Hand-over note after the visit to the sensor lab

The lab develops parking sensors and radar for cars. It wants to show them working at fairs and in lectures, on a small round mobile robot base of the robot-vacuum type. It will take ten a year.

**Their kit.** Twelve ultrasonic sensors (23 mm body, 24 mm long), one 12-channel control unit (84 x 26 x 68 mm), one radar (80 x 68 x 29 mm) and one small computer (110 x 74 x 28 mm). With whatever holds it, the kit is a payload of 2 kg. The ultrasonic sensors must look evenly all round, at least 100 mm above the floor. The radar must look straight ahead, its centre at least 200 mm up.

**Size.** It must turn on the spot inside a 400 mm circle, stand no higher than 350 mm and weigh no more than 5 kg ready to run.

**Running.** At least 0.4 m/s on the level, and two hours on a charge at 28 W with everything on. The supply is 14.4 V nominal, like their other robots. Floors are indoor and dry, with door sills of 5 mm.

**Safety.** It must not drive over a stair edge, forwards or backwards. A bystander must be able to stop the wheels by hand, and they must also stop if the power fails.

**Charging.** Their dock gives 24 V on two floor rails 80 mm apart and sends an infrared beacon. Their mains adapter has a 5.5 x 2.1 mm plug.

**Later additions, not in this order.** A touch bumper round the front: its sensing should be ready in the base. A floor brush of 130 x 60 x 30 mm: leave it a place under the middle, open to the floor.

**Maker.** A small prototype and printing shop. It has no injection or stamping tools and will not have any made. One fitter builds each robot with hand tools.

## Design

## What the floor and the visitors ask

I take 4.2 kg as the working mass, an estimate with cables, of which the sensor head is about 1.8 kg. That is 41 N: about 16 N on each drive wheel and 9 N on the caster.

- **Sill of 5 mm, drive wheel (radius 35 mm).** The edge lies √(35² − 30²) = 18 mm ahead of the axle, so each wheel needs 16 N x 18 mm = 0.29 N m.
- **Sill of 5 mm, caster roller (radius 12 mm).** The push is 9 N x tan 54° = 12.4 N, say 13 N.
- **Stair edge.** The nose sensor looks down 47 mm ahead of the caster's roller. From 0.5 m/s that asks for 0.5² / (2 x 0.047) = 2.7 m/s², or 11 N, before any delay.
- **Running into furniture.** If the robot stops from 0.5 m/s within 2.5 mm, everything on the deck feels about 5 g.

## Turning on the spot with a brush bay in the middle

| Choice | Taken | Weighed against | Why that loses |
|---|---|---|---|
| Steering | two driven wheels on the middle line, one caster ahead | steered front wheel, 200 mm wheelbase | at 45° lock the rear axle's path alone is 400 mm across |
| Motor | behind the tyre, geared by spur stages | in line with the axle | a 130 mm brush leaves 43 mm a side; motor and encoder take 41 mm, with no room for gears |
| Wheel mounting | sprung swing arm | rigid axle | a wheel over a stair edge would give no signal |
| Sensor carrier | one closed ring with a raised tab | twelve brackets and a mast | leads and electronics would stand open at the sides |

The chassis is a 330 mm tub, with a rear wall at 350 mm. The track is 235 mm. The brush bay is 150 x 72 x 35 mm. The battery lies ahead of it and the motors behind.

## Driving: 58.7 to 1 beside the tyre

A brushed 365 motor gives 7 mN m running. Three stages (13:52, 13:52, 12:44) make 58.7 to 1. At 73% efficiency the wheel gets 0.30 N m, and about 1.0 N m at the driver's 1.8 A limit. The sill's 0.29 N m is covered by the peak; the running torque alone has no real margin. Grip isn't shown: the edge asks for 18 / 30 = 0.6. 8,000 rpm becomes 136 rpm, or 0.5 m/s.

At peak torque the output gear's teeth carry 1.0 N m / 17.6 mm = 57 N. On acetal 6 mm wide, module 0.8, form factor about 0.36, that is 33 MPa, half of acetal's yield of about 65 MPa. The output shaft runs in two 686 bearings. A brass core takes the shaft's two flats and passes the torque to the nylon hub through a 12 mm hexagon.

Acceleration is held to 1 m/s². The caster's 9 N at 114 mm gives 1.0 N m, so it would lift only if the centre of mass were above 240 mm. At full torque the robot can rear. A skid under the tail then lands at about 6 degrees.

## A wheel that reports when it hangs

The gear case is itself the swing arm, on a 5 mm pin 66 mm behind the axle. A tension spring of about 11 N pulls a horn 43 mm above the pivot: 11 x 43 / 66 ≈ 7 N at the wheel. That is under half the wheel's load, so the arm rests on its upper stop in normal running. A hanging wheel follows 26 degrees, or 30 mm. A microswitch reports it at about 20 degrees.

The housing's roof would clear the stretched tyre by only 0.85 mm, and nylon gives and creeps. A 22 x 30 mm window over the tyre provides the room.

The bottom cover has ramped edges, and the caster cup's sole is a cone that leads a sill under the roller.

## Twelve views and a radar

The ring is a twelve-sided band with round corners and 3 mm walls. A port in each corner sets the sensors 30 degrees apart, 133.5 mm above the floor. The two front corners draw apart upward into a flat tab, which carries the radar's centre at 247 mm. The radar snaps into a bracket without tools. The head is screwed on with its tab straight ahead. This brings the two front ring screws close to the front cover screws. With the cover screws 70 mm from the middle line the heads would touch; at 74 mm they clear each other by 2.6 mm.

## Edges, touch, stop and dock

Five boards look down: one in the nose, two at the front sides, two behind the wheels. A missing echo counts as a cliff, so a broken lead also stops the robot. Two boards look sideways at walls. Two sprung levers with light barriers wait for the bumper, and a leaf spring will centre it.

A mushroom button stands 13 mm above the ring's rim. It cuts the motor supply and drops relays that short the motors. A power failure drops them too.

Two bronze contacts 80 mm apart meet the dock's rails, and two infrared receivers find its beacon. A rear jack takes the adapter.

## Battery and leads

The 14.4 V, 5.2 Ah pack holds 75 Wh, or 2.7 hours at 28 W. A 2.6 Ah pack would last 1.3 hours. On the main board, leads with unlike supplies have unlike plugs. The 3-pin leads of the sensors and the computer share one type; a swap there gives wrong readings or none. The twelve sensor leads run round the deck and arch into the control unit's plug.

## Making ten a year without hard tools

| Pieces | Material | Process and what it asks |
|---|---|---|
| Chassis, covers, rear wall, housings, arms, lids, hubs, levers, nose block, caster cup, radar bracket, sensor holders and hoods, stands | PA12 | sintered; bearing seats and most pin bores finished afterwards; the rear wall stands on end to fit the chamber |
| Sensor ring | PA12 | sintered, sanded, painted with the seats masked |
| Deck; trim ring | ABS | laser cut; routed and painted |
| Battery pads | foam | laser cut |
| Output shafts, pins, caster stem | stainless steel 303 | turned |
| Pinions; gear wheels | brass C360; acetal | turned and hobbed |
| Hub cores | brass C360 | hexagon bar, necked and broached |
| Caster roller | acetal | turned |
| Nose clip; leaf spring | stainless 304; 301 | laser and bend |
| Charging contacts | phosphor bronze | laser, bend, nickel plate |
| Tyres | natural rubber | pressed in a simple two-part mould |
| Springs | spring steel | coiled |
| Boards | FR4 | etched and populated |

Bought: motors with encoders, bearings, battery, switches, light barriers, converter, bus adapter, plugs, screws and the lab's kit.

## Building and servicing

The wheel modules are built on the bench, lowered into the chassis and held by four screws each. The main board follows, then the battery from below and the covers. The head is built on its deck and goes on with four screws. The battery comes out after six screws in the bottom cover. The caster cup pulls off by hand. Once its hub screw is out, a hanging wheel slides inboard off its shaft and comes out below.

## Check against the note

| Target | Verdict |
|---|---|
| Payload 2 kg | met by estimate: 1.8 kg as built, and 0.2 kg more adds at most 1 N to each drive wheel; to be weighed |
| Ultrasonic all round, above 100 mm | met: 30° apart, 133.5 mm |
| Radar above 200 mm | met: 247 mm |
| Radar straight ahead | met: the head's seats on the top cover set its tab square to the way ahead |
| 400 mm turning circle | met: 355 mm, over the radar's corners |
| Height 350 mm | met: 294 mm |
| Mass 5 kg | met by estimate, 4.2 kg; to be weighed |
| 0.4 m/s | met: 0.5 m/s |
| Two hours at 28 W | met: 2.7 h with a new pack |
| 5 mm sill | torque suffices; open, since the caster cup's sole is itself 5 mm up and must be raised; then to be tested, with the tyres' grip |
| Stair edges | open: forwards asks for 2.7 m/s², backwards for 0.5² / (2 x 0.113) = 1.1 m/s²; braking grip and delay must be worked out and top speed cut if they fall short, then to be tested at full speed on dark floors |
| Hand stop, power failure | provided; stopping distance to be tested |
| Dock and adapter | fitted; docking to be tested, since the contacts run 9 mm above the floor and the rails must reach them; the lab must give the rails' height, and lower rails need deeper contacts |
| Bumper sensing | ready |
| Brush place | met: 150 x 72 x 35 mm |
| No injection or stamping tools | none needed; the maker must agree to the tyres' pressing mould |

Weak spots still open:

- Until the bumper is on, no touch is felt. The radar's face, 173 mm ahead of the middle, reaches a wall before the nose does, so the robot must stop on the ring's echoes. The distance this takes must be worked out before release.
- The radar's wires run down the outside, close to a front sensor; false echoes are to be tested, and the wires moved inside the ring if any appear.
- There is no mechanical brake. Shorted motors can creep on a slope. If the lab has ramps, a brake must be added.
- The cover's rim is 12.2 mm up and can catch a higher square sill.
- The hub's collar is the only seal at the wheel bearing, so the 686 must be ordered with shields.

design.py (build123d, millimetres) builds the pieces and their assembly, and ends with product, the parts list, where each made piece names the folder of its shop programs. Its other words: bodies: what moves as one, the first standing still; joins: how the copies of a body hold; joints: a tree, each at 0 in the pose drawn; stops: copies that meet at the end of a range; couples: gears, screws, belts and cables; followers: pushed along until they touch; rolls: how it runs on the floor; springs: their two ends; cables: drawn only; order: each copy with the way it comes from, and how far; show: about six seconds of the product at work; along: threaded on before the wire is fixed; yearly: how many are made in a year; spec: the ratings, loads, sizes and flows of such a product; drives: what moves each axis; tools: tool points with their payload. Part 1 of 3:

FILE: design.py
"""Round mobile robot: a vacuum-type base without its bumper, under a ring of ultrasonic sensors and a radar."""

import math
from collections import namedtuple
from functools import cache

from build123d import *


# The robot faces -y and its left is +x. A bearing is an angle from straight ahead toward the left.
SIDES = (1, -1)
CUT = Mode.SUBTRACT

# Fits
PLAY = 0.2  # room at each printed face
REAMED = 0.05  # running play in a reamed hole
CATCH_GAP = 0.3  # room behind a barb
PRESS = 0.04  # interference of a pin or knurl
BARB = 0.7  # depth by which a catch holds
LEAD_IN = 0.3
PCB = 1.6

# Screws: shank, length, head, head height, clearance hole, pilot hole
Screw = namedtuple("Screw", "d length head high clear pilot")
CASE_SCREW = Screw(2.9, 9.5, 5.5, 2.4, 3.2, 2.3)
BOARD_SCREW = Screw(2.2, 6.5, 4.2, 1.8, 2.5, 1.7)
LID_SCREW = BOARD_SCREW._replace(length=9.5)
LONG_SCREW = BOARD_SCREW._replace(length=13)
M3_SCREW = Screw(3, 8, 5.6, 2.4, 3.4, 3)
MOTOR_SCREW = Screw(2.5, 6, 5, 2.1, 2.9, 2.5)
INSERT_D, INSERT_LENGTH, WASHER = 4, 6, 0.8
CLIP_GROOVE, GROOVE_WIDE, CLIP_D, CLIP_THICK, PIN_END = 4, 0.8, 9, 0.7, 2.5  # DIN 6799

# Skin of the base
BASE_R, BODY_R, WALL = 175, 165, 2.5
INSIDE_R = BODY_R - WALL
FLOOR_Z, SKIRT_CHAMFER = 13, 4
FLOOR_TOP = FLOOR_Z + WALL
SEAM_Z, LEDGE_Z, TRIM_Z, TOP_Z = 63, 71, 77, 82
STEP_R, TRIM_R, LAND_R = 160, 152, 140
TRIM_CHAMFER, TRIM_NOTCH, TRIM_NOTCH_AT = 3, (4, 2.5), 25
COVER_Z = TOP_Z - WALL  # recessed middle of the top cover
COVER_OPENING = 110
RIM_LUGS = (12.5, 36.5, 65)
REAR_FROM, SHOULDER_Z, REAR_BLEND = 88, 72, 6
REAR_SCREWS, REAR_SCREW_Z, REAR_SEAT_R = (102, 150, 210, 258), 55, BODY_R + WALL
PANEL, PANEL_Y, PANEL_THICK, PANEL_Z, PANEL_X = (60, 26), 166, 2, 44, 14  # sunk so that a wall can't reach the rocker
VENTS, VENT_HIGH, JACK_DEEP = range(155, 168, 2), 24, 13
COVER_POSTS = [(s * x, y) for x, y in ((74, -112), (84, -22), (45, 125)) for s in SIDES]  # the front two stand clear of the ring screws' heads

# Bare front of the base
SLOT_R, SLOT_Z, SLOT_END = 151, (23, 38), 47
RECESS_R, RECESS = 159, (43, 62)
FOOT_AT, FOOT_SPAN, SKIRT_PITS = 26.5, 9, (65.5, 73.5)
NOSE_BACK, NOSE_FRONT, NOSE_HALF, NOSE_TOP, NOSE_BROW = -153.5, -168, 25.5, 47, 53
NOSE_EARS, NOSE_EAR_TOP = [(s * 21, -147) for s in SIDES], 18
NOSE_BOARD = (0, -161, 35)
STRIP = 0.5
CLIP_HALF, CLIP_Z, CLIP_LEG, CLIP_BAND, CLIP_DEEP, CLIP_BEND, CLIP_WINDOW = 17.5, (23, 34), 3, 5, 12.5, 0.5, 4
CLIP_CATCH_Y, CLIP_BARB = NOSE_FRONT + 8, 0.5
LEAF_Z, LEAF_HIGH, LEAF_THICK, LEAF_BEND, LEAF_CORNER, LEAF_HOLE_X = 29, 8, 0.3, 2, 1.5, 12
LEAF_FLAT, LEAF_WING, LEAF_TIP, LEAF_OUT, LEAF_BACK = 27, 22, 9.5, 35, 45
LEVER_R, LEVER_AT, LEVER_Z, LEVER_BAND, LEVER_HUB = 159, 37, 31, (156.5, 162.5), (26, 35)
LEVER_TIP, LEVER_TAIL, FINGER = (157.5, 17.5), (SLOT_R + 2, 43), 4
LEVER_PIN_D, LEVER_PIN_END, LEVER_PIN_HEAD, LEVER_PIN_GRIP = 4.5, 3.5, (7.5, 1.5), 9
FLAG_AT, BARRIER_R, BARRIER_Z, BARRIER_REACH, BARRIER_GAP, BEAM_DEPTH = 25, 128.5, 25, 17.5, 5, 2.5
FLAG_R = BARRIER_R + BARRIER_REACH - BEAM_DEPTH + 1.4  # half the flag's travel short of the beam
RETURN_AT, RETURN_R, LEVER_PROP = 31, 142.5, (155.5, 28)
Coil = namedtuple("Coil", "wire outer coils free fitted")
RETURN_SPRING = Coil(0.4, 5, 10, 18, LEVER_BAND[0] - RETURN_R)

# Boards
CLIFF_BOARD, CLIFF_TOP, CLIFF_PADS, CLIFF_BAFFLE = (26, 10), 35, 2.5, -5.6
FRONT_CLIFF = (165.5, 54.5)
REAR_CLIFF = (148, 140)
WALL_BOARD, WALL_BOARD_AT, WALL_BOARD_Z, HOOD_HIGH = (50, 12), (166, 66.5), 42, 8.5
WALL_HOLES, WALL_EYES, WALL_WEB = [(s * 16, -1) for s in SIDES], 8.5, 4
WALL_EYE_D, WALL_EYE_Z = 4.5, 2  # on the axis of a lying 3 mm lamp or receiver, above the board's top
DOCK_BOARD, DOCK_BOARD_AT, DOCK_BOARD_Z = (30, 24), (154.5, -15), 44
DOCK_HOLES, DOCK_PLUGS, DOCK_PLUG_HIGH = [(s * 11, 8) for s in SIDES], [(s * 7.5, -8.5) for s in SIDES], 8
DOCK_LINTEL, DOCK_SPAN = 58, 5.3
# Under the dock board two receivers look equally far to the left and right of straight ahead: place and turn
RECEIVERS = (((7, -2), -2 * DOCK_BOARD_AT[1]), ((-7, -2), 0))
MAIN_BOARD, MAIN_BOARD_AT = (140, 100), (0, -38, 61)
MAIN_HOLES = [(x, y) for x in (-50, 0, 50) for y in (-28, 28)]
Plug = namedtuple("Plug", "series pins pitch ends deep high")  # JST side-entry headers; ends is the width beyond the outer pins
PH3, PH4, PH6, PH7 = (Plug("PH", pins, 2, 3.9, 6.3, 4.8) for pins in (3, 4, 6, 7))
XH2, XH3 = (Plug("XH", pins, 2.5, 4.9, 9.2, 6.1) for pins in (2, 3))
VH2, VH3, VH4 = (Plug("VH", pins, 3.96, 3.9, 13.4, 8.5) for pins in (2, 3, 4))
PLUG_PROUD = 3
# Leads that carry unlike supplies differ in series or pin count, so that none takes the socket of another
# Main board sockets: plug, bearing of its edge, place along that edge
SOCKETS = {
    "battery": (VH3, 0, -38), "charge": (XH2, 0, 0), "dock": (PH7, 0, 16),
    "main switch": (VH2, 180, 39), "stop": (VH4, 180, 24.5), "head power": (XH3, 180, 9.5), "jack": (XH2, 180, -1), "host": (PH3, 180, -12),
    "left rear cliff": (PH3, 180, -58), "right rear cliff": (PH3, 180, 58),
    **{f"{side} {name}": (plug, 90 * s, s * along) for side, s in (("left", 1), ("right", -1))
       for name, plug, along in (("bump", PH4, -41), ("cliff", PH3, -29), ("wall", PH3, -18), ("drop", PH3, -7), ("wheel", PH6, 30))},
}

# Underside
BATTERY, BATTERY_Y, BAY_PLAY = (138, 38, 38), -71, 0.5
PAD, PAD_X, PAD_SQUEEZE = (30, 20, 3), 50, 0.9
BAY_TOP = FLOOR_Z + BATTERY[2] + PAD[2] - PAD_SQUEEZE
CONNECTOR, CONNECTOR_AT, CONNECTOR_Z, CONNECTOR_PITCH = (12.5, 7), (-81, -84, BAY_TOP), (-20, 5), 3
BRUSH_BAY = ((-75, 75), (-42, 30), 48)
BOTTOM_R, BOTTOM_EDGE, BOTTOM_RAMP, BOTTOM_RIM = 150, -47, 7, 0.8
BOTTOM_BOSS, BOTTOM_PLAY, BOTTOM_CLEAR, BOTTOM_HEAD_ROOM = (10, 3), 0.6, 3.6, 7  # room for the scatter of two prints over 180 mm; holes to ISO 273 coarse
SLOPE_FROM, REAR_SLOPE, SKID_Y, SKID_Z = 110, 8, 145, 16.5  # the underside rises behind the wheels, so that the nose can lift onto a sill
BOTTOM_SCREWS = [(s * x, y) for x, y in ((84, -58), (88, -100), (24, -99)) for s in SIDES]
CONTACT_X, CONTACT_Y, CONTACT_WIDE, CONTACT_BEND, CONTACT_LEAD = 40, -126, 14, 1, 5
CONTACT_TAB, CONTACT_RAMP, CONTACT_PAD, CONTACT_TAIL, CONTACT_SLOPE = 4.5, 7, 14, 6, 30

# Caster
CASTER_Y, TRAIL, WELL_R, WELL_Z, STEM_TOP = -122, 8, 23, 34, 50
ROLLER_D, ROLLER_END_D, ROLLER_WIDE, AXLE_D, AXLE_LENGTH = 24, 19, 16, 3, 28
STEM_D, STEM_GRIP, STEM_COLLAR = 5, 7.5, (9, 1)
CUP_SOLE, CUP_Z, CUP_SLOPE = 12, 5, 28  # the cup's sole is a cone about the roller, which leads a sill under it
SNAP_GROOVE, CUP_FINGER, FINGER_ROOM, CUP_BARB = (1, 2), (0.8, 2), 1, 0.4  # groove: how far under the collar, and how wide

# Drive: x across the robot, (y, z) in the side view
TRACK, WHEEL_D, TYRE_WIDE, RIM_D, TREADS = 235, 70, 16, 60, 24
TYRE_STRETCH, TYRE_KEY, RIM_LIP, SPOKES = 1.4, (0.8, 3), 1.5, 6
CORE_HEX, CORE_NECK, HUB_WASHER = 12, 2.5, 12
WHEEL_WAY = (93.5, (-36, 38), 42)  # room in which a hanging wheel slides off its shaft, so that it comes out below
Gear = namedtuple("Gear", "module teeth shift")
MOTOR_PINION, FIRST_WHEEL = Gear(0.5, 13, 0.4), Gear(0.5, 52, -0.4)
FIRST_PINION, SECOND_WHEEL = Gear(0.6, 13, 0.3), Gear(0.6, 52, -0.3)
SECOND_PINION, OUTPUT_GEAR = Gear(0.8, 12, 0.3), Gear(0.8, 44, -0.3)
STAGES = ((OUTPUT_GEAR, SECOND_PINION, 5), (SECOND_WHEEL, FIRST_PINION, -20), (FIRST_WHEEL, MOTOR_PINION, 45))  # wheel, pinion, slope of their line
PRESSURE_ANGLE, BACKLASH = 20, 0.06
CASE_X, CASE_FLOOR, LID_X, LID_TOP = 127, 130, 141.5, 144
INNER_PLANE, OUTER_PLANE = 136.5, 137  # the two layers of gears end and begin here
FIRST_WHEEL_WIDE, SECOND_WHEEL_WIDE, OUTPUT_WIDE, MOTOR_PINION_WIDE = 3.5, 4, 6, 6.7
SET_SCREW_D, SET_SCREW_PITCH, SET_SCREW_LENGTH, SET_SCREW_Z, SHAFT_FLAT = 1.6, 0.35, 3, 1.7, 0.85
GEAR_PIN_D, GEAR_PIN_LENGTH, SPIGOT_D, END_PLAY = 3, 16, 6, 0.15
BEARING_BORE, BEARING_D, BEARING_WIDE, BEARING_RING = 6, 13, 5, 8.2  # 686
SHAFT_X, COLLAR_D, SHOULDER_D, FLATS, FLAT_LENGTH = 112.5, 8, 10, 4.8, 12.8
MOTOR_D, MOTOR_LENGTH, MOTOR_BOSS, MOTOR_HOLES, MOTOR_SHAFT = 27.7, 32.6, 10, 16, 2.3  # 365 can motor
LID_SCREWS = ((-22.5, 35), (39, 51), (26, 17.5))
PIVOT, PIVOT_D, PIVOT_BOSS, DROP = (66, 22), 5, 10, 26
HOUSING_X, HOUSING_Y, ROOF_Z, MOTOR_WAY_TOP = (100, 141), (-58, 75.5), 71.5, 58
TYRE_WINDOW = (22, 30)  # in the roof: room for the stretched tyre as the wheel rises under load
LUGS = ((98, 102.5), (134, 138.5))
ARM_X = (LUGS[0][1] + 0.3, LUGS[1][0] - 0.3)
HORN, HORN_TOP, TAIL_X = (62, 70), 69, (112, 126)
SPRING_X, SPRING_Z = 130.5, 65
EYE = 3.5
SPRING_Y = (HOUSING_Y[0] + WALL + EYE, HORN[0] - EYE)
DROP_SPRING = Coil(0.8, 7, 68, 66, SPRING_Y[1] - SPRING_Y[0])
MODULE_EARS, EAR_Z, EAR_THICK = ((93, -45), (120, -65), (130, 86), (105, 86)), 24, 3.5
CAM_R, CAM_WEB, CAM_SPAN, CAM_X, SWITCH_AT = 97, 21, (9, 27), 146, 12  # angles above the pivot's level
# Omron SS-5GL: its lever's tip changes over 8.0 to 9.6 from the holes and stands 13.6 off when free
SWITCH_WIDE, SWITCH_HOLES, SWITCH_HINGE, SWITCH_TIP, SWITCH_SWING, SWITCH_LUGS = 6.4, 9.5, (-9, -6.6), (5.5, -7.4), 26, (-8.1, 0.7, 8)
SWITCH_X, SWITCH_BRACKET = HOUSING_X[1] + SWITCH_WIDE / 2, 7

# Sensor head, in its own frame, with the tab ahead
HEAD_TURN = 0
DECK_R, DECK_Z, DECK_THICK, DECK_SCREW_R, DECK_SCREWS = 142, 83, 3, 133, (60, 120, 240, 300)
DECK_PAD_R, LEAD_D, LANE_R, TIES, TIE_SPAN = 68, 5, (112, 117.5, 123), (60, 300), 6.2
RING_Z = DECK_Z + DECK_THICK
RING_R, RING_BEND, RING_WALL, RIM_Z = 150, 50, 3, 179
TAB_WIDE, TAB_TOP, TAB_SPREAD, TAB_ROOT, BLEND_FROM = 144, 294, 35.5, 4, 110
TAB_RIB = (5, 18)
TAB_Y = -RING_BEND - (RING_R - RING_BEND) * math.cos(math.radians(TAB_SPREAD))
PORTS, PORT_D, PORT_Z, SEAT_R, FRONT_SEAT_R = range(15, 360, 30), 36, 131, 139, 136
RING_LUGS, RING_LUG_R = range(30, 360, 60), 135
SENSOR_RISE, MEMBRANE_D, SENSOR_NOSE, SENSOR_D, SENSOR_FLATS, SENSOR_LENGTH, SENSOR_PROUD = 2.5, 15.5, 20, 23, 22, 24, 10
HOLDER_SPIGOT, HOLDER_NOSE = 7, 27
HOLDER_FLANGE, HOLDER_KEY, HOLDER_CATCH, SENSOR_SOCKET, SENSOR_PLUG = 2, (3, 3, 2), 8, (20, 16), (12, 10)
RADAR, RADAR_Z, RADOME_DEEP, RADAR_CORNER = (80, 29, 68), 247, 10, 6
RAIL_X, RAIL_DEEP, BRACKET_Z = (37, 46), 13, (-36, 41)
RADAR_PEG, RADAR_PEG_D, RADAR_RIB, CHEEK = (-11, -25), 6, (-12, -9, 35), 2
RADAR_CLIPS, RADAR_NECK, RADAR_PLUG_Y, RADAR_PLUG = 25, 8, -9, (34, 18, 23)
RADAR_PINS, WIRE_SEAL = [(4.4 * (k - 1.5), 0) for k in range(4)], (3.4, 4)
BRACKET_SCREWS = [(s * 41.5, z) for z in (-26, 31) for s in SIDES]
RADAR_WIRE_X, DECK_HOLE, DECK_HOLE_D = -22, (0, 32), 40
COMPUTER, COMPUTER_AT, COMPUTER_TILT = (110, 28, 74), (0, -17, 184), 45
COMPUTER_HOLES = [(x, z) for x in (-35, 0) for z in (-20, 20)]
STAND_WALL, STAND_FOOT = 4, 9
COMPUTER_FEET = [(x, y) for x in (-30, 30) for y in (-27, 2)]
CONTROLLER, CONTROLLER_AT, CONTROLLER_EAR = (84, 26, 68), (0, 79, RING_Z + STAND_FOOT), (48, 35)
CONTROLLER_FEET = [(s * 32, 79) for s in SIDES]
HOOD, HOOD_X = (46, 34, 43), 24
HEADER, LATCH_LENGTH = (20, 9, 10), 14  # pin headers and latches of the two automotive plugs
ADAPTER, ADAPTER_AT, ADAPTER_HOLES, HARNESS_END = (60, 34, 22), (-38, -68, RING_Z), 20, (-54, -68, 124)
CONVERTER, CONVERTER_AT, CONVERTER_EAR = (60, 34, 20), (113, 30, 162), 34
STOP_AT, STOP_SHELF, STOP_BARREL, STOP_DEEP, STOP_HEAD = (122, 270, 172), (34, 3), 16, 30, (29, 20.5)


def sin(angle):
    return math.sin(math.radians(angle))


def cos(angle):
    return math.cos(math.radians(angle))


def polar(r, bearing):
    return r * sin(bearing), -r * cos(bearing)


def facing(r, bearing, z=0):
    """A place on a circle about the robot's middle, with -y pointing outward."""
    return Rot(0, 0, bearing) * Pos(0, -r, z)


def both(r, bearing, z=0):
    return [facing(r, s * bearing, z) for s in SIDES]


def onward(point, length, angle):
    return point[0] + length * cos(angle), point[1] + length * sin(angle)


def tip_d(gear):
    return gear.module * (gear.teeth + 2 + 2 * gear.shift)


AXLES = [(0, WHEEL_D / 2)]
for wheel, pinion, slope in STAGES:
    AXLES.append(onward(AXLES[-1], wheel.module * (wheel.teeth + pinion.teeth) / 2, slope))
OUTPUT_AXLE, SECOND_AXLE, FIRST_AXLE, MOTOR_AXLE = AXLES
MOTOR_TURN, ROTOR_TURN = STAGES[2][2] + 90, STAGES[2][2] + 180
MOTOR_SCREWS = [onward(MOTOR_AXLE, s * MOTOR_HOLES / 2, MOTOR_TURN) for s in SIDES]
CASE_CIRCLES = ((OUTPUT_AXLE, 21.5), (FIRST_AXLE, 16.7), (MOTOR_AXLE, 15.5))
CLUSTER_X = (CASE_FLOOR + PLAY, LID_X - PLAY)
HEAD = Rot(0, 0, HEAD_TURN)
UPSIDE_DOWN, OUTWARD, INWARD = Rot(180, 0, 0), Rot(90, 0, 0), Rot(-90, 0, 0)
CLIFF_PLACES = both(*FRONT_CLIFF, CLIFF_TOP) + both(*REAR_CLIFF, CLIFF_TOP)
SEATS = [facing(FRONT_SEAT_R if cos(port) > cos(30) else SEAT_R, port, PORT_Z) for port in PORTS]
COMPUTER_PLACE = Pos(COMPUTER_AT) * Rot(0, -COMPUTER_TILT, 0)
RADAR_PLACE = Pos(0, TAB_Y - RAIL_DEEP, RADAR_Z)
SWITCHES = [Pos(s * SWITCH_X, *PIVOT) * Rot(90 - SWITCH_AT, 0, 0) * Pos(0, -SWITCH_TIP[0], CAM_R - SWITCH_TIP[1]) for s in SIDES]
SWITCH_SCREWS = [tuple((SWITCHES[0] * Pos(0, s * SWITCH_HOLES / 2)).position)[1:] for s in SIDES]


# Features and sketches that many pieces share

def block(x, y, z, mode=Mode.ADD):
    """A box at each active place; a single number is a width about 0."""
    spans = [span if isinstance(span, tuple) else (-span / 2, span / 2) for span in (x, y, z)]
    with Locations(tuple(sum(span) / 2 for span in spans)):
        Box(*(abs(span[1] - span[0]) for span in spans), mode=mode)


def rod(d, span, at=((0, 0),), along="z", mode=Mode.ADD):
    """Round bosses or holes along an axis, at points given on the other two."""
    index = "xyz".index(along)
    with Locations(*[(*point[:index], sum(span) / 2, *point[index:]) for point in at]):
        Cylinder(d / 2, abs(span[1] - span[0]), rotation=((0, 90, 0), (90, 0, 0), (0, 0, 0))[index], mode=mode)


def outline(points, plane=Plane.XZ, radius=0):
    with BuildSketch(plane) as sketch:
        with BuildLine():
            Polyline(*points, close=True)
        make_face()
        if radius:
            fillet(sketch.vertices(), radius)
    return sketch.sketch


def rounded(width, height, radius, plane=Plane.XY, at=(0, 0)):
    with BuildSketch(plane) as sketch:
        with Locations(at):
            RectangleRounded(width, height, radius)
    return sketch.sketch


def sector(radii, bearings, z, mode=Mode.ADD):
    """A curved wall or groove about the robot's middle."""
    section = outline([(radii[0], z[0]), (radii[1], z[0]), (radii[1], z[1]), (radii[0], z[1])])
    revolve(section.rotate(Axis.Z, min(bearings) - 90), Axis.Z, abs(bearings[1] - bearings[0]), mode=mode)


def rear_slope(z):
    """Cuts away what lies under a slope that rises from z toward the rear."""
    end = onward((SLOPE_FROM, z), BASE_R - SLOPE_FROM + 5, REAR_SLOPE)
    extrude(outline([(SLOPE_FROM, 0), (end[0], 0), end, (SLOPE_FROM, z)], Plane.YZ), BASE_R, both=True, mode=CUT)


def hexagon(across_flats, z, mode=Mode.ADD):
    with BuildSketch(Plane.XY.offset(z[0])) as sketch:
        RegularPolygon(across_flats / 2, 6, major_radius=False)
    extrude(sketch.sketch, z[1] - z[0], mode=mode)


def hull(circles, plane, inset=0):
    """The outline of a band drawn round circles that are listed anticlockwise."""
    circles = [(centre, r - inset) for centre, r in circles]
    normals = [math.degrees(math.atan2(b[1] - a[1], b[0] - a[0]) - math.acos((ra - rb) / math.dist(a, b)))
               for (a, ra), (b, rb) in zip(circles, circles[1:] + circles[:1])]
    with BuildSketch(plane) as sketch:
        with BuildLine():
            for i, (centre, r) in enumerate(circles):
                start, end = normals[i - 1], normals[i]
                ThreePointArc(*(onward(centre, r, start + (end - start) % 360 * part) for part in (0, 0.5, 1)))
                Line(onward(centre, r, end), onward(*circles[(i + 1) % len(circles)], end))
        make_face()
    return sketch.sketch


def catch(length, thick, wide, reach):
    """A springy arm with a barb toward -x that catches at z = 0, and a long lead-in above it."""
    with BuildPart() as arm:
        extrude(outline([(0, -length), (thick, -length), (thick, 3 * reach), (0, 3 * reach), (-reach, 0.3), (-reach, 0), (0, 0)]), wide / 2, both=True)
    return arm.part


def bent_strip(points, radius, plane, thick=STRIP):
    """The edge of a strip that lies to the left of a line of points, with round bends."""
    ways = [(Vector(b) - Vector(a)).normalized() for a, b in zip(points, points[1:])]
    lefts = [Vector(-way.Y, way.X) for way in ways]
    shifts = [lefts[0], *((a + b) / (1 + a.dot(b)) for a, b in zip(lefts, lefts[1:])), lefts[-1]]
    others = [Vector(point) + shift * thick for point, shift in zip(points, shifts)]
    with BuildSketch(plane) as sketch:
        with BuildLine():
            Polyline(*points, *others[::-1], close=True)
        make_face()
        for point, other, a, b in zip(points[1:], others[1:], ways, ways[1:]):
            inner, outer = (other, point) if a.cross(b).Z > 0 else (point, other)
            fillet(sketch.vertices().sort_by_distance(inner)[0], radius)
            fillet(sketch.vertices().sort_by_distance(outer)[0], radius + thick)
    return sketch.sketch


def turned(profile):
    """A lathe piece from its outline as (diameter, z)."""
    revolve(outline([(d / 2, z) for d, z in profile]), Axis.Z)


def teeth(gear, z):
    """An involute wheel with one tooth on +x."""
    involute = lambda angle: math.degrees(math.tan(angle) - angle)
    alpha, pitch_r = math.radians(PRESSURE_ANGLE), gear.module * gear.teeth / 2
    base_r, tip_r = pitch_r * math.cos(alpha), tip_d(gear) / 2
    root_r = tip_r - 2.25 * gear.module
    thickness = gear.module * (math.pi / 2 + 2 * gear.shift * math.tan(alpha)) - BACKLASH
    half = lambda r: math.degrees(thickness / 2 / pitch_r) + involute(alpha) - involute(math.acos(min(base_r / r, 1)))
    start = max(base_r, root_r - 0.1)
    flank = lambda side: [onward((0, 0), r, side * half(r)) for r in (start, (start + tip_r) / 2, tip_r)]
    with BuildSketch(Plane.XY.offset(z)) as sketch:
        with BuildSketch(mode=Mode.PRIVATE) as tooth:
            with BuildLine():
                ThreePointArc(*flank(-1))
                ThreePointArc(flank(-1)[2], (tip_r, 0), flank(1)[2])
                ThreePointArc(*flank(1))
                Polyline(flank(1)[0], *(onward((0, 0), root_r - 0.3, side * half(start)) for side in SIDES), flank(-1)[0])
            make_face()
        Circle(root_r)
        with PolarLocations(0, gear.teeth):
            add(tooth.sketch)
    return sketch.sketch


def right_hand(part):
    with BuildPart() as other:
        add(mirror(part, Plane.YZ, mode=Mode.PRIVATE))
    return other.part


# Base

@cache
def make_chassis():
    bay_x, bay_y = BATTERY[0] / 2 + BAY_PLAY, (BATTERY_Y - BATTERY[1] / 2 - BAY_PLAY, BATTERY_Y + BATTERY[1] / 2 + BAY_PLAY)
    pocket_x, pocket_y = (CONNECTOR_AT[0] - 11, 11 - CONNECTOR_AT[0]), (bay_y[0], BATTERY_Y + 3)
    brush_x, brush_y, brush_top = BRUSH_BAY
    grown = lambda span: (span[0] - WALL, span[1] + WALL)
    main_posts = [(MAIN_BOARD_AT[0] + x, MAIN_BOARD_AT[1] + y) for x, y in MAIN_HOLES]
    ears = [(s * x, y) for x, y in MODULE_EARS for s in SIDES]
    contacts = [(s * CONTACT_X, CONTACT_Y) for s in SIDES]
    foot = outline([(BOTTOM_R + 4, FLOOR_Z - WALL), (BODY_R - 6, FLOOR_Z - WALL), (BODY_R - 0.1, FLOOR_TOP), (BODY_R - 0.1, FLOOR_TOP + 2), (BODY_R - 1, FLOOR_TOP + 2), (BOTTOM_R + 4, FLOOR_Z + 1)])
    with BuildPart() as room:
        revolve(outline([(0, FLOOR_TOP), (INSIDE_R - 3, FLOOR_TOP), (INSIDE_R, FLOOR_TOP + 3), (INSIDE_R, SEAM_Z), (0, SEAM_Z)]).rotate(Axis.Z, 90), Axis.Z)
        rear_slope(FLOOR_TOP)
    with BuildPart() as skid:
        with Locations((0, SKID_Y, SKID_Z + 2)):
            Cone(7, 14, 4)
        add(room.part, mode=CUT)
    with BuildPart() as chassis:
        # Tub, thickened behind the lever slots, the recesses and the nose
        revolve(outline([(0, FLOOR_Z), (BODY_R - SKIRT_CHAMFER, FLOOR_Z), (BODY_R, FLOOR_Z + SKIRT_CHAMFER), (BODY_R, SEAM_Z), (0, SEAM_Z)]).rotate(Axis.Z, 90), Axis.Z)
        add(room.part, mode=CUT)
        sector((SLOT_R - WALL, INSIDE_R + 0.5), (-SLOT_END - 1, SLOT_END + 1), (FLOOR_TOP, SLOT_Z[1] + WALL))
        sector((SLOT_R - WALL, INSIDE_R + 0.5), (-11, 11), (SLOT_Z[1], NOSE_BROW + WALL))
        for s in SIDES:
            sector((RECESS_R - WALL, INSIDE_R + 0.5), (s * (RECESS[0] - 1), s * (RECESS[1] + 1)), (FLOOR_TOP, SEAM_Z))
            sector((SLOT_R, BASE_R), (s * 8, s * SLOT_END), SLOT_Z, CUT)
            sector((RECESS_R, BASE_R), (s * RECESS[0], s * RECESS[1]), (CLIFF_TOP, SEAM_Z), CUT)
            sector((INSIDE_R - 0.5, BASE_R), (s * 78, s * 86), (SLOT_Z[0], 56), CUT)
            sector((BODY_R - 0.8, BASE_R), (s * 61, s * 78), (SLOT_Z[0] - 1, SLOT_Z[0]), CUT)
            revolve(foot.rotate(Axis.Z, s * FOOT_AT - FOOT_SPAN / 2 - 90), Axis.Z, FOOT_SPAN)
        with Locations(*[place for bearing in SKIRT_PITS for place in both(BODY_R, bearing, FLOOR_Z + SKIRT_CHAMFER)]):
            rod(4, (-1, 1.4), along="y", mode=CUT)

        # Battery bay with a finger pocket at each end, empty brush bay, caster well and floor ribs
        block(grown((-bay_x, bay_x)), grown(bay_y), (FLOOR_TOP, BAY_TOP + WALL))
        block(grown(pocket_x), grown(pocket_y), (FLOOR_TOP, BAY_TOP + WALL))
        block(grown(brush_x), grown(brush_y), (FLOOR_TOP, brush_top + WALL))
        rod(2 * (WELL_R + WALL), (FLOOR_TOP, WELL_Z + WALL), [(0, CASTER_Y)])
        rod(13, (WELL_Z, STEM_TOP), [(0, CASTER_Y)])
        with Locations(*[(x, 0) for x in (-45, 0, 45)]):
            block(2, (brush_y[1], 145), (FLOOR_TOP, FLOOR_TOP + 10))
        with Locations((0, 70), (0, 105)):
            block(150, 2, (FLOOR_TOP, FLOOR_TOP + 10))
        block((-bay_x, bay_x), bay_y, (FLOOR_Z, BAY_TOP), CUT)
        block(brush_x, brush_y, (FLOOR_Z, brush_top), CUT)
        block(pocket_x, pocket_y, (FLOOR_Z, BAY_TOP), CUT)
        with Locations(CONNECTOR_AT):
            block(CONNECTOR[0] + 2 * PLAY, CONNECTOR[1] + 2 * PLAY, (0, WALL), CUT)  # cut-out of a Micro-Fit panel plug
        rod(2 * WELL_R, (FLOOR_Z, WELL_Z), [(0, CASTER_Y)], mode=CUT)
        rod(STEM_D + REAMED, (WELL_Z, STEM_TOP), [(0, CASTER_Y)], mode=CUT)
        for s in SIDES:
            extrude(outline([(s * x, y) for x, y in ((103, -40), (150, -40), (150, 20), (145.5, 30), (145.5, 56), (140, 64), (103, 64))], Plane.XY.offset(FLOOR_Z), 3),
                    WALL, dir=(0, 0, 1), mode=CUT)
            block((s * WHEEL_WAY[0], s * TRACK / 2), WHEEL_WAY[1], (FLOOR_Z, FLOOR_TOP), CUT)

        # Screw posts
        rod(8, (FLOOR_TOP, COVER_Z - WALL), COVER_POSTS)
        with Locations(*COVER_POSTS):
            block(2, 16, (FLOOR_TOP, 50))
        rod(CASE_SCREW.pilot, (COVER_Z - 12, COVER_Z), COVER_POSTS, mode=CUT)
        rod(6, (brush_top + WALL, MAIN_BOARD_AT[2]), [post for post in main_posts if post[1] > brush_y[0]])
        rod(6, (BAY_TOP + WALL, MAIN_BOARD_AT[2]), [post for post in main_posts if post[1] < brush_y[0]])
        rod(BOARD_SCREW.pilot, (MAIN_BOARD_AT[2] - 6.5, MAIN_BOARD_AT[2]), main_posts, mode=CUT)
        rod(8, (FLOOR_TOP, EAR_Z), ears)
        rod(CASE_SCREW.pilot, (FLOOR_TOP, EAR_Z), ears, mode=CUT)
        rod(15, (FLOOR_TOP, FLOOR_Z + 14), BOTTOM_SCREWS)
        rod(BOTTOM_BOSS[0] + 2 * BOTTOM_PLAY, (FLOOR_Z, FLOOR_Z + BOTTOM_BOSS[1]), BOTTOM_SCREWS, mode=CUT)
        rod(CASE_SCREW.pilot, (FLOOR_Z, FLOOR_Z + 12), BOTTOM_SCREWS, mode=CUT)
        rod(6, (FLOOR_TOP, FLOOR_Z + 9), contacts)
        rod(BOARD_SCREW.pilot, (FLOOR_Z, FLOOR_Z + 7.5), contacts, mode=CUT)
        with Locations(*contacts):
            (pad_from, pad_z), (pad_to, _) = CONTACT_LINE[2:4]
            block(CONTACT_WIDE - 4, (pad_from + 1.5, pad_to - 1.5), (FLOOR_Z + pad_z + STRIP + CATCH_GAP, FLOOR_Z))  # backs the contact's pad
        rod(3, (FLOOR_Z, FLOOR_TOP), [(s * (CONTACT_X + CONTACT_LEAD), CONTACT_Y) for s in SIDES], mode=CUT)
        with Locations(*[facing(BODY_R, bearing, REAR_SCREW_Z) for bearing in REAR_SCREWS]):
            rod(8, (1, 9.5), along="y")
            rod(CASE_SCREW.pilot, (0, 8.2), along="y", mode=CUT)

        # Windows behind the rear wall's panel and vents
        with Locations((0, PANEL_Y, PANEL_Z)):
            block(PANEL[0] + 1, 20, PANEL[1] + 1, CUT)
        for s in SIDES:
            sector((INSIDE_R - 0.5, BASE_R), (s * (VENTS[0] - 1), s * (VENTS[-1] + 0.5)), (PANEL_Z - VENT_HIGH / 2, PANEL_Z + VENT_HIGH / 2), CUT)

        # Bumper levers: pivot boss, spring pocket, flag window and light barrier post
        with Locations(*both(LEVER_R, LEVER_AT)):
            rod(8, (LEVER_HUB[1] + PLAY, LEVER_HUB[1] + 13))
            rod(LEVER_PIN_END, (LEVER_HUB[1], LEVER_HUB[1] + LEVER_PIN_GRIP + 2), mode=CUT)
            rod(LEVER_PIN_HEAD[0] + 0.5, (FLOOR_Z, SLOT_Z[0]), mode=CUT)
        with Locations(*both(RETURN_R, RETURN_AT, LEVER_Z)):
            rod(9, (-7.5, WALL), along="y")
            rod(RETURN_SPRING.outer + 0.6, (-10, 0), along="y", mode=CUT)
        with Locations(*both(BARRIER_R, FLAG_AT)):
            block(8, (-21, 4), (FLOOR_TOP, BARRIER_Z))
            rod(BOARD_SCREW.pilot, (BARRIER_Z - 8.5, BARRIER_Z), mode=CUT)
            block(9, (-26, -18), (LEVER_Z - BARRIER_GAP / 2, LEVER_Z + BARRIER_GAP / 2), CUT)

        # Cliff sensor pockets, each with a way for its plug, a baffle between lamp and eye, and two catches
        with Locations(*CLIFF_PLACES[:2]):
            block(CLIFF_BOARD[0] + 4, CLIFF_BOARD[1] + 3.4, (-17, 0))
            block((CLIFF_PADS - 4.5, CLIFF_PADS + 5.5), (CLIFF_BOARD[1] / 2, 14), (4, 9.5), CUT)
        with Locations(*CLIFF_PLACES[2:]):
            block(CLIFF_BOARD[0] + 4, CLIFF_BOARD[1] + 3.4, (FLOOR_TOP - CLIFF_TOP, 0))
        with Locations(*CLIFF_PLACES):
            block(CLIFF_BOARD[0] - 4, CLIFF_BOARD[1] - 1.6, (FLOOR_Z - CLIFF_TOP, 0), CUT)
            block(CLIFF_BOARD[0] + 2 * PLAY, CLIFF_BOARD[1] + 2 * PLAY, (-PCB, 0), CUT)
            block(CLIFF_BOARD[0] + 10, 8, (-11, 0), CUT)
            block((CLIFF_BAFFLE - 0.5, CLIFF_BAFFLE + 0.5), CLIFF_BOARD[1], (-15, -PCB - PLAY))
            with PolarLocations(CLIFF_BOARD[0] / 2 + PLAY, 2):
                with Locations((0, 0, CATCH_GAP)):
                    add(catch(12, 1.2, 4, BARB + PLAY))

        # Windows and posts of the wall boards and the dock board
        with Locations(*both(*WALL_BOARD_AT, WALL_BOARD_Z)):
            with Locations(*WALL_HOLES, (0, WALL_HOLES[0][1])):
                block(WALL_WEB, (0, 5.5), (-18, 0))
            block(WALL_BOARD[0] + 1, (-12, WALL_BOARD[1] / 2 + 6), (0, PCB + HOOD_HIGH + 0.5), CUT)
            block(math.dist(*WALL_HOLES) - WALL_WEB, 14, (-3, 0), CUT)  # room for the board's leads, open from post to post
            rod(6, (-18, 0), WALL_HOLES)
            rod(BOARD_SCREW.pilot, (-9, 0), WALL_HOLES, mode=CUT)
        with Locations(facing(*DOCK_BOARD_AT, DOCK_BOARD_Z)):
            block(DOCK_BOARD[0] + 1, (-16, 10), (-3, SEAM_Z - DOCK_BOARD_Z), CUT)
            block(DOCK_BOARD[0] + 1, (-16, 2.5), (SLOT_Z[1] - DOCK_BOARD_Z, 0), CUT)
            rod(6, (FLOOR_TOP - DOCK_BOARD_Z, 0), DOCK_HOLES)
            block(2, (-4, 5), (SLOT_Z[1] - DOCK_BOARD_Z, 0))  # carries the board between its two receivers
            rod(BOARD_SCREW.pilot, (-7, 0), DOCK_HOLES, mode=CUT)

        # Seat of the nose block and the leaf spring
        block(2 * (NOSE_HALF + PLAY), (-BASE_R, NOSE_BACK), (FLOOR_Z, NOSE_BROW + PLAY), CUT)
        block(2 * (NOSE_HALF + WALL + PLAY), (-BASE_R, NOSE_BACK), (FLOOR_Z, SLOT_Z[1]), CUT)
        block((-NOSE_HALF - WALL, -NOSE_HALF), (NOSE_BACK - 6, NOSE_BACK), (SLOT_Z[1], NOSE_BROW + PLAY), CUT)  # blunts the pier beside the dock board's window
        with Locations(*NOSE_EARS):
            block(13, (-5, 7), (FLOOR_TOP, NOSE_EAR_TOP + 10))
            block(9 + 2 * PLAY, (-8, 4.5 + PLAY), (FLOOR_Z, NOSE_EAR_TOP), CUT)
            rod(CASE_SCREW.pilot, (NOSE_EAR_TOP, NOSE_EAR_TOP + 8.5), mode=CUT)
        rod(6, (NOSE_BACK, NOSE_BACK + 9), [(s * LEAF_HOLE_X, LEAF_Z) for s in SIDES], "y")
        rod(BOARD_SCREW.pilot, (NOSE_BACK, NOSE_BACK + 8), [(s * LEAF_HOLE_X, LEAF_Z) for s in SIDES], "y", CUT)
        with Locations(*[(s * 9, NOSE_BACK, NOSE_BOARD[2]) for s in SIDES]):
            block(3, (NOSE_BOARD[1] + CLIFF_BOARD[1] / 2 + PLAY - NOSE_BACK, 0), (0.1, PCB))

        # Rising underside with a skid that lands first, at 6 degrees of pitch
        rear_slope(FLOOR_Z)
        add(skid.part)
    return chassis.part


@cache
def make_top_cover():
    bosses = [polar(DECK_SCREW_R, bearing + HEAD_TURN) for bearing in DECK_SCREWS]
    with BuildPart() as cover:
        revolve(outline([(COVER_OPENING / 2, COVER_Z), (LAND_R, COVER_Z), (LAND_R, TOP_Z), (TRIM_R - 1, TOP_Z), (TRIM_R - 1, TRIM_Z), (STEP_R, TRIM_Z),
                         (STEP_R, LEDGE_Z), (BODY_R - 0.7, LEDGE_Z), (BODY_R, LEDGE_Z - 0.7), (BODY_R, SEAM_Z + 0.4), (BODY_R - 0.4, SEAM_Z), (INSIDE_R, SEAM_Z),
                         (INSIDE_R, LEDGE_Z - WALL), (STEP_R - WALL, LEDGE_Z - WALL), (STEP_R - WALL, TRIM_Z - WALL), (TRIM_R - 1 - WALL, TRIM_Z - WALL),
                         (TRIM_R - 1 - WALL, COVER_Z - WALL), (COVER_OPENING / 2, COVER_Z - WALL)]).rotate(Axis.Z, 90), Axis.Z)
        revolve(outline([(STEP_R - 1, LEDGE_Z - 1), (BODY_R - PLAY, LEDGE_Z - 1), (BODY_R - PLAY, TRIM_Z + 1), (STEP_R + PLAY, TRIM_Z + 3.5), (STEP_R + PLAY, TRIM_Z - 1), (STEP_R - 1, TRIM_Z - 1)])
                .rotate(Axis.Z, REAR_FROM - 90), Axis.Z, 360 - 2 * REAR_FROM)
        with Locations(*[place for bearing in RIM_LUGS for place in both(STEP_R, bearing, LEDGE_Z)]):
            block(8, (STEP_R - BODY_R + 0.1, 1), (-1.5, 3.5))
        # Tongue that closes the dock board's window over its plugs; with the cover off they pull straight up
        tongue = [(INSIDE_R - 0.5, DOCK_LINTEL), (BODY_R, DOCK_LINTEL), (BODY_R, SEAM_Z - 0.4), (BODY_R - 1, SEAM_Z + 0.6), (BODY_R - 1, LEDGE_Z - 1), (INSIDE_R - 0.5, LEDGE_Z - 1)]
        revolve(outline(tongue).rotate(Axis.Z, DOCK_BOARD_AT[1] - DOCK_SPAN - 90), Axis.Z, 2 * DOCK_SPAN)
        # Locating lips, ribs, and the deck's bosses and pads
        for bearings in ((-7, 7), (125, 143), (217, 235)):
            sector((INSIDE_R - PLAY - 2, INSIDE_R - PLAY), bearings, (SEAM_Z - 3, LEDGE_Z - WALL))
        with Locations(*[facing(0, bearing, COVER_Z - WALL) for bearing in (0, 150, 180, 210)]):
            block(2, (WALL - TRIM_R, -95), (-2, 1))
        rod(9, (COVER_Z - 4.8, DECK_Z), bosses)
        rod(CASE_SCREW.pilot, (COVER_Z - 3.8, DECK_Z), bosses, mode=CUT)
        rod(8, (COVER_Z, DECK_Z), [polar(DECK_PAD_R, bearing + HEAD_TURN) for bearing in range(0, 360, 90)])
        rod(CASE_SCREW.clear, (COVER_Z - WALL, COVER_Z), COVER_POSTS, mode=CUT)
    return cover.part


@cache
def make_trim_ring():
    with BuildPart() as ring:
        revolve(outline([(TRIM_R, TRIM_Z), (STEP_R, TRIM_Z), (STEP_R, TOP_Z - TRIM_CHAMFER), (STEP_R - TRIM_CHAMFER, TOP_Z), (TRIM_R, TOP_Z)]).rotate(Axis.Z, 90), Axis.Z)
        with Locations(*both(STEP_R, TRIM_NOTCH_AT, TOP_Z)):
            block(TRIM_NOTCH[0], 2 * (STEP_R - TRIM_R + 1), (-TRIM_NOTCH[1], 0), CUT)
    return ring.part


@cache
def make_rear_wall():
    inner_r = BODY_R + PLAY
    with BuildSketch(Plane.XZ) as skin:
        with BuildLine():
            Polyline((inner_r, FLOOR_Z), (BASE_R, FLOOR_Z), (BASE_R, SHOULDER_Z + 1), (inner_r, TRIM_Z + 1), close=True)
        make_face()
        fillet(skin.vertices().group_by(Axis.X)[-1], REAR_BLEND)
    hollow = [(BODY_R - 1, FLOOR_TOP), (BASE_R - WALL - 3, FLOOR_TOP), (BASE_R - WALL, FLOOR_TOP + 3), (BASE_R - WALL, SHOULDER_Z - 1), (BODY_R - 1, TRIM_Z - 1)]
    panel = (0, PANEL_Y, PANEL_Z)
    with BuildPart() as room:
        revolve(outline(hollow).rotate(Axis.Z, REAR_FROM - 89), Axis.Z, 358 - 2 * REAR_FROM)
        rear_slope(FLOOR_TOP)
        with Locations(panel):
            block(PANEL[0], 20, PANEL[1], CUT)
    with BuildPart() as wall:
        revolve(skin.sketch.rotate(Axis.Z, REAR_FROM - 90), Axis.Z, 360 - 2 * REAR_FROM)
        add(room.part, mode=CUT)
        rear_slope(FLOOR_Z)
        # Wells of the screws, panel and vents
        with Locations(*[facing(BODY_R, bearing, REAR_SCREW_Z) for bearing in REAR_SCREWS]):
            rod(10, (BODY_R - BASE_R + 1, 0), along="y")
            rod(CASE_SCREW.head + 1, (BODY_R - BASE_R, BODY_R - REAR_SEAT_R), along="y", mode=CUT)
            rod(CASE_SCREW.clear, (BODY_R - REAR_SEAT_R, 0), along="y", mode=CUT)
        with Locations(panel):
            block(PANEL[0] - 6, 20, PANEL[1] - 6, CUT)
            block(PANEL[0], (-PANEL_THICK, 0), PANEL[1])
            with Locations((-PANEL_X, 0)):
                block(19.2, 6, 12.9, CUT)  # cut-out of a 21 x 15 rocker switch
            rod(8.3, (-PANEL_THICK, 0), [(PANEL_X, 0)], "y", CUT)  # M8 barrel of the charging jack
        with Locations(*[place for bearing in VENTS for place in both(BASE_R, bearing, PANEL_Z)]):
            block(2.5, 8, VENT_HIGH, CUT)
    return wall.part


@cache
def make_bottom_cover():
    low, rim = FLOOR_Z - WALL, FLOOR_Z - BOTTOM_RIM
    with BuildPart() as cover:
        # Its edges are ramps, which a sill slides under; they end in a rim as thick as the thinnest sintered wall
        revolve(outline([(0, low), (BOTTOM_R - BOTTOM_RAMP, low), (BOTTOM_R, rim), (BOTTOM_R, FLOOR_Z), (0, FLOOR_Z)]).rotate(Axis.Z, 90), Axis.Z)
        extrude(outline([(BOTTOM_EDGE - 4, low), (BASE_R, low), (BASE_R, FLOOR_Z), (BOTTOM_EDGE, FLOOR_Z), (BOTTOM_EDGE, rim)], Plane.YZ), BASE_R, both=True, mode=CUT)
        rod(2 * WELL_R + 1, (low, FLOOR_Z), [(0, CASTER_Y)], mode=CUT)
        with Locations(*[(s * CONTACT_X, CONTACT_Y) for s in SIDES]):
            block(CONTACT_WIDE + 1, (-CONTACT_TAB - 0.5, CONTACT_LINE[-1][0] + 0.5), (low, FLOOR_Z), CUT)
        rod(BOTTOM_BOSS[0], (FLOOR_Z, FLOOR_Z + BOTTOM_BOSS[1]), BOTTOM_SCREWS)
        rod(BOTTOM_HEAD_ROOM, (low, low + BOTTOM_BOSS[1]), BOTTOM_SCREWS, mode=CUT)
        rod(BOTTOM_CLEAR, (low, FLOOR_Z + BOTTOM_BOSS[1]), BOTTOM_SCREWS, mode=CUT)
    return cover.part


@cache
def make_battery_pad():
    with BuildPart() as pad:
        extrude(rounded(*PAD[:2], 3), PAD[2])
    return pad.part

@cache
def make_nose_block():
    board_x, board_y, board_z = NOSE_BOARD
    face = board_y - CLIFF_BOARD[1] / 2 - PLAY
    with BuildPart() as nose:
        block(2 * NOSE_HALF, (NOSE_FRONT, NOSE_BACK), (FLOOR_Z, NOSE_TOP))
        block(2 * (NOSE_HALF + WALL), (NOSE_FRONT, NOSE_BACK), (FLOOR_Z, LEAF_Z - LEAF_HIGH / 2 - 0.5))
        chamfer(nose.edges().filter_by(Axis.X).group_by(Axis.Z)[0].sort_by(Axis.Y)[0], 2.5)
        block(2 * NOSE_HALF, (NOSE_FRONT + 4, NOSE_BACK), (NOSE_TOP, NOSE_BROW))
        # Two slots in the brow, the window over the clip, and the sensor's shaft
        for s in SIDES:
            block((s * 7, s * 22), (NOSE_FRONT, NOSE_BACK), (NOSE_TOP, NOSE_BROW - 1.8), CUT)
        block(2 * CLIP_HALF + 2, (NOSE_FRONT, face), (CLIP_Z[1], CLIP_Z[1] + 5), CUT)
        block(CLIFF_BOARD[0] - 4, (NOSE_FRONT, NOSE_BACK), (CLIP_Z[1], CLIP_Z[1] + 5), CUT)
        block(CLIFF_BOARD[0] - 4, (face + 0.6, NOSE_BACK), (FLOOR_Z, CLIP_Z[1]), CUT)
        block(CLIFF_BOARD[0] - 4, (NOSE_FRONT + 6, NOSE_BACK), (CLIP_Z[1], NOSE_BROW - 1.8), CUT)
        block(CLIFF_BOARD[0] + 2 * PLAY, (face, NOSE_BACK), (board_z, board_z + PCB + 2 * PLAY), CUT)
        block((CLIFF_BAFFLE - 0.5, CLIFF_BAFFLE + 0.5), (face, NOSE_BACK), (CLIP_Z[0] - 3, board_z - PLAY))
        # Room for the leaf spring and its screws
        with Locations((0, NOSE_BACK, LEAF_Z)):
            block(2 * NOSE_HALF, (-1, 0), LEAF_HIGH + 0.6, CUT)
            block(2 * LEAF_HOLE_X + 6, (-3, 0), 6, CUT)
        # Slits and barbs that take the clip
        for s in SIDES:
            side = CLIP_HALF - STRIP - 0.05
            block((s * side, s * (CLIP_HALF + 1)), (NOSE_FRONT, NOSE_FRONT + CLIP_DEEP), (CLIP_Z[0] - PLAY, CLIP_Z[1] + PLAY), CUT)
            block((s * (side - 1), s * side), (NOSE_FRONT, NOSE_FRONT + 1), (CLIP_Z[0] - PLAY, CLIP_Z[1] + PLAY), CUT)
            extrude(outline([(s * side, CLIP_CATCH_Y - 1.5), (s * (side + CLIP_BARB), CLIP_CATCH_Y + 1), (s * (side + CLIP_BARB), CLIP_CATCH_Y + CLIP_WINDOW / 2 - CATCH_GAP),
                             (s * side, CLIP_CATCH_Y + CLIP_WINDOW / 2 - CATCH_GAP)], Plane.XY.offset(sum(CLIP_Z) / 2)), CLIP_WINDOW / 2 - PLAY, both=True)
        with Locations(*NOSE_EARS):
            block(9, (NOSE_BACK - NOSE_EARS[0][1], 4.5), (FLOOR_Z, NOSE_EAR_TOP))
            rod(CASE_SCREW.head + 0.7, (FLOOR_Z, NOSE_EAR_TOP - WALL), mode=CUT)
            rod(CASE_SCREW.clear, (FLOOR_Z, NOSE_EAR_TOP), mode=CUT)
    return nose.part


CLIP_LINE = [(-CLIP_HALF, CLIP_DEEP - STRIP), (-CLIP_HALF, -STRIP), (CLIP_HALF, -STRIP), (CLIP_HALF, CLIP_DEEP - STRIP)]
LEAF_LINE = [(LEAF_FLAT, -LEAF_THICK)]
LEAF_LINE += [onward(LEAF_LINE[-1], LEAF_WING, -LEAF_OUT)]
LEAF_LINE += [onward(LEAF_LINE[-1], LEAF_TIP, LEAF_BACK - LEAF_OUT)]
LEAF_LINE = [(-x, y) for x, y in LEAF_LINE[::-1]] + LEAF_LINE
# A contact's screwed tab leads and its free end turns up into the cover, so it rides over things in both directions
CONTACT_LINE = [(-CONTACT_TAB, -STRIP), (CONTACT_TAB, -STRIP)]
CONTACT_LINE += [onward(CONTACT_LINE[-1], CONTACT_RAMP, -CONTACT_SLOPE)]
CONTACT_LINE += [onward(CONTACT_LINE[-1], CONTACT_PAD, 0)]
CONTACT_LINE += [onward(CONTACT_LINE[-1], CONTACT_TAIL, CONTACT_SLOPE)]


@cache
def make_nose_clip():
    high = CLIP_Z[1] - CLIP_Z[0]
    with BuildPart() as clip:
        extrude(bent_strip(CLIP_LINE, CLIP_BEND, Plane.XY), high, dir=(0, 0, 1))
        block(2 * (CLIP_HALF - CLIP_LEG), 4, (0, high - CLIP_BAND), CUT)
        with Locations((0, CLIP_CATCH_Y - NOSE_FRONT, high / 2)):
            block(2 * CLIP_HALF + 2, CLIP_WINDOW, CLIP_WINDOW, CUT)
    return clip.part


@cache
def make_leaf_spring():
    """It centres the bumper; with the bumper off, its wings stand free."""
    with BuildPart() as leaf:
        extrude(bent_strip(LEAF_LINE, LEAF_BEND, Plane.XY, LEAF_THICK), LEAF_HIGH / 2, both=True)
        fillet(leaf.edges().group_by(SortBy.LENGTH)[0], LEAF_CORNER)
        rod(BOARD_SCREW.clear, (-1, 1), [(s * LEAF_HOLE_X, 0) for s in SIDES], "y", CUT)
    return leaf.part


@cache
def make_charging_contact():
    with BuildPart() as contact:
        extrude(bent_strip(CONTACT_LINE, CONTACT_BEND, Plane.XZ), CONTACT_WIDE / 2, both=True)
        rod(BOARD_SCREW.clear, (-1, 1), mode=CUT)
    return contact.part


@cache
def make_left_lever():
    with BuildPart() as lever:
        sector(LEVER_BAND, (LEVER_TIP[1] - 1.5, LEVER_TAIL[1] + 1.5), (LEVER_Z - 3, LEVER_Z + 3))
        rod(9, LEVER_HUB, [polar(LEVER_R, LEVER_AT)])
        with Locations(facing(LEVER_BAND[1], LEVER_AT - 2.5, LEVER_Z)):
            block(1.5, (-1.2, 1), 6)  # rib beside the hub
        # Two stop fingers and a prop against a hard push, spring peg and flag
        for r, bearing in (LEVER_TIP, LEVER_TAIL, LEVER_PROP):
            with Locations(facing(r, bearing, LEVER_Z)):
                rod(FINGER, (-3, 3))
                block(FINGER, (r - LEVER_BAND[1] + 1, 0), 6)
        with Locations(facing(LEVER_BAND[0], RETURN_AT, LEVER_Z)):
            rod(RETURN_SPRING.outer - 1.4, (-1, 3), along="y")
        with Locations(facing(LEVER_BAND[0], FLAG_AT, LEVER_Z)):
            block(4, (-1, LEVER_BAND[0] - FLAG_R), 1.6)
        rod(LEVER_PIN_D + 2 * PLAY, LEVER_HUB, [polar(LEVER_R, LEVER_AT)], mode=CUT)
    return lever.part


def make_right_lever():
    return right_hand(make_left_lever())


def lever_swing():
    """The angle at which a lever's tip finger meets the back of its slot."""
    arm = math.dist(polar(*LEVER_TIP), polar(LEVER_R, LEVER_AT))
    angle = lambda r: math.degrees(math.acos((LEVER_R**2 + arm**2 - r**2) / (2 * LEVER_R * arm)))
    return round(angle(LEVER_TIP[0]) - angle(SLOT_R + FINGER / 2), 2)


def pin_foot(d, z):
    return [(d - 2 * LEAD_IN, z), (d, z + LEAD_IN)]


def pin_tip(d, z):
    return [(d, z - LEAD_IN), (d - 2 * LEAD_IN, z)]


def clip_groove(d, z, wide=GROOVE_WIDE):
    return [(d, z), (CLIP_GROOVE, z), (CLIP_GROOVE, z + wide), (d, z + wide)]


# Outlines of the turned pins as (diameter, z), from the head or foot to the tip
LEVER_PIN_SHANK = LEVER_HUB[1] - LEVER_HUB[0] + 2 * PLAY
LEVER_PIN = [(LEVER_PIN_HEAD[0], -LEVER_PIN_HEAD[1]), (LEVER_PIN_HEAD[0], 0), (LEVER_PIN_D, 0), (LEVER_PIN_D, LEVER_PIN_SHANK),
             (LEVER_PIN_END + PRESS, LEVER_PIN_SHANK), *pin_tip(LEVER_PIN_END + PRESS, LEVER_PIN_SHANK + LEVER_PIN_GRIP)]
PIVOT_SPAN = LUGS[1][1] - LUGS[0][0] + 2 * PLAY
PIVOT_PIN = [*pin_foot(PIVOT_D, -PIN_END), *clip_groove(PIVOT_D, -GROOVE_WIDE), *clip_groove(PIVOT_D, PIVOT_SPAN), *pin_tip(PIVOT_D, PIVOT_SPAN + PIN_END)]
STEM_SPAN = STEM_TOP - WELL_Z + 2 * PLAY
STEM = [*pin_foot(STEM_D, -STEM_COLLAR[1] - STEM_GRIP), *clip_groove(STEM_D, -STEM_COLLAR[1] - sum(SNAP_GROOVE), SNAP_GROOVE[1]),
        (STEM_D, -STEM_COLLAR[1]), (STEM_COLLAR[0], -STEM_COLLAR[1]), (STEM_COLLAR[0], 0), (STEM_D, 0), *clip_groove(STEM_D, STEM_SPAN), *pin_tip(STEM_D, STEM_SPAN + PIN_END)]
SHAFT = [(d, x - SHAFT_X) for d, x in (
    *pin_foot(BEARING_BORE, SHAFT_X), (BEARING_BORE, CASE_FLOOR), *pin_foot(COLLAR_D + PRESS, CASE_FLOOR),
    (COLLAR_D + PRESS, INNER_PLANE), (SHOULDER_D, INNER_PLANE), (SHOULDER_D, INNER_PLANE + 3), (COLLAR_D, INNER_PLANE + 3), (COLLAR_D, LID_X),
    (BEARING_BORE, LID_X), *pin_tip(BEARING_BORE, LID_X + BEARING_WIDE))]
SHAFT_THREAD = 9


def solid_pin(profile):
    turned([(0, profile[0][1]), *profile, (0, profile[-1][1])])


def knurled_pin(d, length):
    with BuildPart() as pin:
        solid_pin([*pin_foot(d, 0), *pin_tip(d, length)])
    return pin.part


@cache
def make_gear_pin():
    return knurled_pin(GEAR_PIN_D, GEAR_PIN_LENGTH)


@cache
def make_roller_pin():
    return knurled_pin(AXLE_D, AXLE_LENGTH)


@cache
def make_lever_pin():
    with BuildPart() as pin:
        solid_pin(LEVER_PIN)
    return pin.part


def coil(spring):
    with BuildPart() as tube:
        rod(spring.outer, (0, spring.fitted))
        rod(spring.outer - 2 * spring.wire, (0, spring.fitted), mode=CUT)
    return tube.part


@cache
def make_return_spring():
    return coil(RETURN_SPRING)


@cache
def make_sensor_hood():
    with BuildPart() as hood:
        extrude(rounded(*WALL_BOARD, 1), HOOD_HIGH)
        with Locations(*[(s * WALL_EYES, 0) for s in SIDES]):
            block(7, WALL_BOARD[1] - 2.4, (0, HOOD_HIGH - 1.5), CUT)
            rod(WALL_EYE_D, (-WALL_BOARD[1], 0), [(0, WALL_EYE_Z)], "y", CUT)
            block(WALL_EYE_D, (-WALL_BOARD[1], 0), (0, WALL_EYE_Z), CUT)  # each eye is an arch that stands on the board
        block(7.6, (1.2 - WALL_BOARD[1] / 2, WALL_BOARD[1]), (0, HOOD_HIGH - 1.2), CUT)  # lead's way
        rod(LONG_SCREW.clear, (0, HOOD_HIGH), WALL_HOLES, mode=CUT)
        rod(LONG_SCREW.head + 0.6, (HOOD_HIGH - 3, HOOD_HIGH), WALL_HOLES, mode=CUT)
    return hood.part


def board(size, holes=()):
    with BuildPart() as laminate:
        extrude(rounded(*size, 1), PCB)
        if holes:
            rod(2.7, (0, PCB), holes, mode=CUT)
    return laminate.part


def socket_place(name):
    """On the main board's top, in the board's own frame."""
    plug, edge, along = SOCKETS[name]
    return Rot(0, 0, edge) * Pos(along, plug.deep - MAIN_BOARD[edge % 180 == 0] / 2, PCB)


@cache
def make_main_board():
    with BuildPart() as laminate:
        add(board(MAIN_BOARD, MAIN_HOLES))
        for name, (plug, *_) in SOCKETS.items():
            if plug in (VH2, VH3, VH4):
                with Locations(socket_place(name)):
                    with GridLocations(plug.pitch, 1, plug.pins, 1):
                        rod(1.7, (-PCB, 0), mode=CUT)  # pins of a JST VH header
    return laminate.part


@cache
def make_cliff_board():
    return board(CLIFF_BOARD)


@cache
def make_wall_board():
    return board(WALL_BOARD, WALL_HOLES)


@cache
def make_dock_board():
    return board(DOCK_BOARD, DOCK_HOLES)
